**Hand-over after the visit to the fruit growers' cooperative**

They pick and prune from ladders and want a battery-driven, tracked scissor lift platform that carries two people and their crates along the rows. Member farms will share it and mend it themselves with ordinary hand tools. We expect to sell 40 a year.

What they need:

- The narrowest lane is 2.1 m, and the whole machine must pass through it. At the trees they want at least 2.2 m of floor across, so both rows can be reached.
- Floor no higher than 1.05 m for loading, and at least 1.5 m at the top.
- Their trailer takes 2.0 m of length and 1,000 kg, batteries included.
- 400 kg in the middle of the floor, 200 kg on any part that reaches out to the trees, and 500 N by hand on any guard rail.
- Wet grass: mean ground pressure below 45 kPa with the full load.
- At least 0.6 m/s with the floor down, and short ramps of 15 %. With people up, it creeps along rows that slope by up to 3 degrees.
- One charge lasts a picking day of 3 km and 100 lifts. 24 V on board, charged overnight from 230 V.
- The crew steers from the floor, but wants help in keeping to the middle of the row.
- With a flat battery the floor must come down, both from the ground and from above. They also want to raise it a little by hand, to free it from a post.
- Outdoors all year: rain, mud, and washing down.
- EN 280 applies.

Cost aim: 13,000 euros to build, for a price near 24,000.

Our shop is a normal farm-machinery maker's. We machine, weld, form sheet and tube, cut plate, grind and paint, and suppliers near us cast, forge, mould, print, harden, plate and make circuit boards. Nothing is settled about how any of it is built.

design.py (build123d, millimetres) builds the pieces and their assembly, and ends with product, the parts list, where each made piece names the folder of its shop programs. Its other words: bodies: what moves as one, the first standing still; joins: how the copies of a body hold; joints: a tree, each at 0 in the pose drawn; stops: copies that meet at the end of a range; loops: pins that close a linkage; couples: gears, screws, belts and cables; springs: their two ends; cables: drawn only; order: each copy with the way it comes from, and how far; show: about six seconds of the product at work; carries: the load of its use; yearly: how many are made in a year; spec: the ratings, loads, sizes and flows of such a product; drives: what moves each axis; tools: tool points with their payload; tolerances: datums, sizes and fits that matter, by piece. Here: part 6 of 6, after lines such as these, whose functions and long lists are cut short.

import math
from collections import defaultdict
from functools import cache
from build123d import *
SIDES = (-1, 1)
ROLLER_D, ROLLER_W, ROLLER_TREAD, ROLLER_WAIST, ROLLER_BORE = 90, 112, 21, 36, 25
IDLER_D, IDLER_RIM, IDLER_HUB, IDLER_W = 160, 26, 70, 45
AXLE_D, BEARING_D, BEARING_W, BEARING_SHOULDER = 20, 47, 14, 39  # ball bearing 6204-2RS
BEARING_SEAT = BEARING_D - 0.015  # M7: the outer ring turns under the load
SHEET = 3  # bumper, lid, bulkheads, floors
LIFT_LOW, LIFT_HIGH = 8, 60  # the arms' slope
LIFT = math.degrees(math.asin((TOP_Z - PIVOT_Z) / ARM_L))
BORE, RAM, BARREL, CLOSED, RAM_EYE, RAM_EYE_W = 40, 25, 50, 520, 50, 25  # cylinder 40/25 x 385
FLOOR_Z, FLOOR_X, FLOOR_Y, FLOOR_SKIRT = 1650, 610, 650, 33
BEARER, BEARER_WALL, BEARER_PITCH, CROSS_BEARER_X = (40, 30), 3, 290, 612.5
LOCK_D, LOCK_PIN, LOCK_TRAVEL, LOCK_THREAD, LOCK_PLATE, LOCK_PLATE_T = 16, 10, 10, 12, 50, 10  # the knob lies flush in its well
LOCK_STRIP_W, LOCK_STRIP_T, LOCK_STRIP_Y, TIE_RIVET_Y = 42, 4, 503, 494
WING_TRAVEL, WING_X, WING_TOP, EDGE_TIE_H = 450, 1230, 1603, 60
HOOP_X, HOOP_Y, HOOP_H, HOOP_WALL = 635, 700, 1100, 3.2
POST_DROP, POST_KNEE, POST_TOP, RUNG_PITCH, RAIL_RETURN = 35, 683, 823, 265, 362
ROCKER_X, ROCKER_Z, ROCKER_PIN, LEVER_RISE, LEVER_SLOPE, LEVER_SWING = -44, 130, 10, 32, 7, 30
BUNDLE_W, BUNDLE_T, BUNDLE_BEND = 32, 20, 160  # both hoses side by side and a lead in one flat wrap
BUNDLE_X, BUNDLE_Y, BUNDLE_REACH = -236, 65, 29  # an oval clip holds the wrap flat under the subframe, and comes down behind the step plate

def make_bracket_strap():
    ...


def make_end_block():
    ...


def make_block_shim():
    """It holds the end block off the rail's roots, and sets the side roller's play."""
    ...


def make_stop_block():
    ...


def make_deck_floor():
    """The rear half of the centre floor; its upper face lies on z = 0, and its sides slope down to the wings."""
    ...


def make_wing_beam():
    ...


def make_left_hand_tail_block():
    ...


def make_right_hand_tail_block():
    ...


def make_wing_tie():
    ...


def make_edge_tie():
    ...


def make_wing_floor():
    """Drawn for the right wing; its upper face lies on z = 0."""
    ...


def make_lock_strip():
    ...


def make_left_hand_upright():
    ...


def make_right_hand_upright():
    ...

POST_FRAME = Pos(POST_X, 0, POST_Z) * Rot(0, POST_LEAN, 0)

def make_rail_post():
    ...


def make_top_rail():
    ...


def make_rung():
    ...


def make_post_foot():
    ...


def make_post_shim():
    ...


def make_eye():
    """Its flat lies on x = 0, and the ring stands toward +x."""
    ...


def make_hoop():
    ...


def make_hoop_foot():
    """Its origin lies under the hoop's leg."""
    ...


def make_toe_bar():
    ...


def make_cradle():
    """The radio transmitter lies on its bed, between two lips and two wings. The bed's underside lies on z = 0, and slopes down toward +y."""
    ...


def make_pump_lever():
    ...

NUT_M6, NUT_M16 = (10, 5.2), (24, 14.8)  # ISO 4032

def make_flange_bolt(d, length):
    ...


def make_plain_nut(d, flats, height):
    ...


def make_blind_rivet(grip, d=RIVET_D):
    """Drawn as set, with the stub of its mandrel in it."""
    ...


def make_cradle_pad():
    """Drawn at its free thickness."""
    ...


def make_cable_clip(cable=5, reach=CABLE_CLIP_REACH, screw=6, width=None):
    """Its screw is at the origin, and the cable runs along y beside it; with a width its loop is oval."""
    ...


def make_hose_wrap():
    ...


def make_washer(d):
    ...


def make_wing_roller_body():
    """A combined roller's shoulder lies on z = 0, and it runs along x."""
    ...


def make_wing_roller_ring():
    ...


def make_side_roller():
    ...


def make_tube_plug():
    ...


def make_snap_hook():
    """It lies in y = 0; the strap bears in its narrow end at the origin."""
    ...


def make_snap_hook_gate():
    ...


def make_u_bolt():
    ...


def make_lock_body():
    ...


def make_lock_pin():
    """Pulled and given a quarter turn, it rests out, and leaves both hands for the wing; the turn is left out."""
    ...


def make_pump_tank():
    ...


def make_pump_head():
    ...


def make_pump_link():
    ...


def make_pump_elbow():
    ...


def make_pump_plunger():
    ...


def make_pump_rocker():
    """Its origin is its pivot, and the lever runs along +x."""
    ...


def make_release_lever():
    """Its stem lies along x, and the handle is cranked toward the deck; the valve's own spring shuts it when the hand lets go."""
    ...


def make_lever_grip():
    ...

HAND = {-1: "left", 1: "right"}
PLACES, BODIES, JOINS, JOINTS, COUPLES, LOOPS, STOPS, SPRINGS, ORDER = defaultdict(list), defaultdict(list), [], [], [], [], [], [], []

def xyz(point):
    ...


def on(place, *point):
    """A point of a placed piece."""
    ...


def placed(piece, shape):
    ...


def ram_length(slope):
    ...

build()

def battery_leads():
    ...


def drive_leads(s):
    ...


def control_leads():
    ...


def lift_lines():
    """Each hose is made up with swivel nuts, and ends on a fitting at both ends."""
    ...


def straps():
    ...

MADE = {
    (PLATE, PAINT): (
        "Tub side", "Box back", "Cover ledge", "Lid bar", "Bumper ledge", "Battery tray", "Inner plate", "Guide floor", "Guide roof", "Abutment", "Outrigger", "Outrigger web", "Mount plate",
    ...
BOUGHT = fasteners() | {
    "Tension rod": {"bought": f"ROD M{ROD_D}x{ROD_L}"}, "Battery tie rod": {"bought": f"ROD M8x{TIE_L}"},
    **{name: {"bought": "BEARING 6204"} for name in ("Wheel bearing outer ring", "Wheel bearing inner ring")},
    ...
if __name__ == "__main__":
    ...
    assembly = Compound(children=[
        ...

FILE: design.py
        *placed("Bracket strap", make_bracket_strap()),  # Bracket strap
        *placed("Flange bolt M10x30", make_flange_bolt(10, 30)),  # Flange bolt M10x30
        *placed("Wing tie", make_wing_tie()),  # Wing tie
        *placed("Edge tie", make_edge_tie()),  # Edge tie
        *placed("Wing beam", make_wing_beam()),  # Wing beam
        *placed("Left hand tail block", make_left_hand_tail_block()),  # Left hand tail block
        *placed("Right hand tail block", make_right_hand_tail_block()),  # Right hand tail block
        *placed("Wing roller body", make_wing_roller_body()),  # Wing roller body
        *placed("Wing roller ring", make_wing_roller_ring()),  # Wing roller ring
        *placed("Side roller", make_side_roller()),  # Side roller
        *placed("Right hand upright", make_right_hand_upright()),  # Right hand upright
        *placed("End block", make_end_block()),  # End block
        *placed("Block shim", make_block_shim()),  # Block shim
        *placed("Stop block", make_stop_block()),  # Stop block
        *placed("Left hand upright", make_left_hand_upright()),  # Left hand upright
        *placed("Wing floor", make_wing_floor()),  # Wing floor
        *placed("Lock strip", make_lock_strip()),  # Lock strip
        *placed("Floor rivet", make_blind_rivet(SHEET + BEARER_WALL)),  # Floor rivet
        *placed("Strip rivet", make_blind_rivet(LOCK_STRIP_T + SHEET + BEARER_WALL)),  # Strip rivet
        *placed("Wing lock pin", make_lock_pin()),  # Wing lock pin
        *placed("Wing lock body", make_lock_body()),  # Wing lock body
        *placed("Deck floor", make_deck_floor()),  # Deck floor
        *placed("Hoop", make_hoop()),  # Hoop
        *placed("Toe bar", make_toe_bar()),  # Toe bar
        *placed("Hoop foot", make_hoop_foot()),  # Hoop foot
        *placed("Flange bolt M12x40", make_flange_bolt(12, 40)),  # Flange bolt M12x40
        *placed("Eye", make_eye()),  # Eye
        *placed("Snap hook", make_snap_hook()),  # Snap hook
        *placed("Snap hook gate", make_snap_hook_gate()),  # Snap hook gate
        *placed("Rung", make_rung()),  # Rung
        *placed("Top rail", make_top_rail()),  # Top rail
        *placed("Rail post", make_rail_post()),  # Rail post
        *placed("Post foot", make_post_foot()),  # Post foot
        *placed("Post shim", make_post_shim()),  # Post shim
        *placed("Flange bolt M10x25", make_flange_bolt(10, 25)),  # Flange bolt M10x25
        *placed("Tube plug", make_tube_plug()),  # Tube plug
        *placed("Large washer M10", make_washer(10)),  # Large washer M10
        *placed("Pump tank", make_pump_tank()),  # Pump tank
        *placed("Pump head", make_pump_head()),  # Pump head
        *placed("Pump link", make_pump_link()),  # Pump link
        *placed("Pump elbow", make_pump_elbow()),  # Pump elbow
        *placed("Release lever", make_release_lever()),  # Release lever
        *placed("Pump rocker", make_pump_rocker()),  # Pump rocker
        *placed("Pump plunger", make_pump_plunger()),  # Pump plunger
        *placed("Pump lever", make_pump_lever()),  # Pump lever
        *placed("Lever grip", make_lever_grip()),  # Lever grip
        *placed("Hose wrap", make_hose_wrap()),  # Hose wrap
        *placed("Bundle clip", make_cable_clip(BUNDLE_T, BUNDLE_REACH, 8, BUNDLE_W)),  # Bundle clip
        *placed("Flange bolt M8x20", make_flange_bolt(8, 20)),  # Flange bolt M8x20
        *placed("U-bolt", make_u_bolt()),  # U-bolt
        *placed("Nut M6", make_plain_nut(6, *NUT_M6)),  # Nut M6
        *placed("Cradle", make_cradle()),  # Cradle
        *placed("Cradle pad", make_cradle_pad()),  # Cradle pad
    ])

PISTONS, WORKING, RELIEF_PRESSURE = 2 * math.pi * BORE**2 / 4, 18, 19  # mm2 of both cylinders, and MPa
HAND_FORCE = 500  # N on a guard rail, EN 280
product = {
    "name": "Tracked orchard scissor lift platform, 400 kg",
    "yearly": 40,
    "pieces": {name: {"folder": name.lower().replace(" ", "_"), "material": material, "finish": finish} for (material, finish), names in MADE.items() for name in names} | BOUGHT,
    "bodies": dict(BODIES),
    "joins": JOINS,
    "joints": JOINTS,
    "loops": LOOPS,
    "couples": COUPLES,
    "stops": STOPS,
    "springs": SPRINGS,
    "drives": [
        *[{"joint": f"{side} sprocket", "by": [f"Motor stator-{k}", f"Motor rotor-{k}"], "rated": 205, "peak": 500, "speed": 250, "brake": True} for k, side in enumerate(HAND.values(), 1)],
        # Both cylinders share one pump and are tied by the scissor; the left one is named for the pair, and the brake is the holding valve on each
        {"joint": "lift", "by": ["Cylinder barrel-1", "Cylinder rod-1"], "rated": round(WORKING * PISTONS), "peak": round(RELIEF_PRESSURE * PISTONS), "speed": 33, "brake": True}],
    "tools": [{"on": "Deck floor-2", "at": [0, 10, FLOOR_Z], "payload_kg": 400}],
    "carries": [{"on": ["Deck floor-1", "Deck floor-2"], "newtons": 3924}],
    # Supply rails
    #   Battery, 24 V 225 Ah: four 6 V blocks in series, a 150 A main fuse in the plus lead and the isolator in the minus lead; 25 mm2.
    #   Power, 24 V 150 A, behind the main contactor: two traction controllers (50 A each, 120 A peak) or the power pack (90 A).
    #   Control, 24 V 5 A, on a 10 A branch fuse, through the key switch and the console stop. From there one wire feeds the radio receiver, whose minus goes to the pack's minus post;
    #     another goes through the receiver's stop relay to the logic board. The receiver thus wakes first, and closes its relay once it hears the transmitter.
    #     The deck's stop is on the transmitter, at hand height in its cradle. Either stop cuts drives and pump, lets the brakes fall in and shuts the lowering and holding valves.
    #     The key at "ground" bridges the receiver's relay, shuts the radio out and makes the lift switch live; at "deck" it makes the release lever's switch live instead.
    #   Coils, 24 V 4.5 A: the board's watchdog relay feeds contactor, brakes, valves and pump relay; it opens if the controller stalls, or reads back a shorted output.
    #   Logic, 5 V 0.1 A, from the board's regulator.
    #   Charger, 230 V to 24 V 25 A, on a 40 A branch fuse; the inlet's earth goes to a stud of its own in the tub's rear wall.
    # Drivers and inputs
    #   Track motors: a traction controller each, by the orange 3 x 10 mm2 cable; their encoders go back to the same controller.
    #   Contactor, brakes, pump relay, lowering valve, alarm: the logic board's six low-side outputs, by two cores each. Both holding valves are looped on from the lowering valve; 1.5 A in all.
    #   Row, tilt, angle and pressure sensors, down switch, key, lift switch, charger interlock: the board's inputs, by a cable each. The release lever's switch shares the input "lower".
    #   Radio receiver and traction controllers: the board's RS-485 bus, whose cable carries no supply to the receiver. The transmitter runs on its own cells, and has no lead.
    # Limits
    #   Off the down switch the tracks creep at 0.3 m/s; 0.7 m/s is for the lowered deck only. Beyond 3 degrees of tilt, or overloaded, a raised deck may only come down.
    #   The alarm sounds at tilt and overload, before the machine moves off and while the deck sinks; the deck halts for 3 s at 300 mm above its buffers.
    # Oil
    #   Both pumps draw from one store of HVLP 22. The hand pump's tank is its highest point and its only vent; the pack's tank is closed and runs full.
    #   A tank line of 12 mm bore joins the two and takes in the rod sides, so that the level on the deck falls by 0.37 L over a lift, whichever pump lifts and whichever valve lowers.
    #   Both pumps feed the piston sides through a check valve. A holding valve on each cylinder's base port keeps the oil in, and no hose bears the standing load.
    #   To lower, the holding valves open together with the lowering valve or the release lever; without current the knob on the console opens all three. The oil always passes the flow controls.
    "cables": battery_leads() + drive_leads(-1) + drive_leads(1) + control_leads() + lift_lines() + straps(),
    "order": ORDER,
    "show": [
        {"move": {"left lock": LOCK_TRAVEL, "right lock": LOCK_TRAVEL}, "seconds": 0.3},
        {"move": {"left wing": -WING_TRAVEL, "right wing": -WING_TRAVEL}, "seconds": 0.9},
        {"move": {"lift": ram_length(LIFT_LOW) - ram_length(LIFT)}, "seconds": 1.4},
        {"move": {"left sprocket": 360, "right sprocket": 360}, "seconds": 1.5},
        {"move": {"lift": 0}, "seconds": 1.4},
        {"move": {"left wing": 0, "right wing": 0}, "seconds": 0.9},
        {"move": {"left lock": 0, "right lock": 0, "pump lever": LEVER_SWING}, "seconds": 0.4},
        {"move": {"pump lever": 0}, "seconds": 0.3}],
    "spec": {"grams": 800_000,
             "volts": 24, "use": "vehicle, outdoor",
             "loads": [{"on": "Wing floor-2", "newtons": 1962, "way": [0, 0, -1], "at": [(FLOOR_X + WING_X) / 2, 0, WING_TOP + SHEET]},
                       {"on": "Hoop-2", "newtons": HAND_FORCE, "way": [0, 1, 0], "at": [0, HOOP_Y, FLOOR_Z + HOOP_H]},
                       {"on": "Hoop-1", "newtons": HAND_FORCE, "way": [0, -1, 0], "at": [HOOP_X / 2, -HOOP_Y, FLOOR_Z + HOOP_H]},
                       {"on": "Top rail-2", "newtons": HAND_FORCE, "way": [1, 0, 0], "at": xyz(on(POST_FRAME, 0, 0, POST_TOP))}]},
    "tolerances": {name: {"features": [{"at": [BEARING_SEAT / 2, 0, s * (width - BEARING_W) / 2], "size": "JS7"} for s in SIDES]} for name, width in (("Track roller", ROLLER_W), ("Idler", IDLER_W))},
}
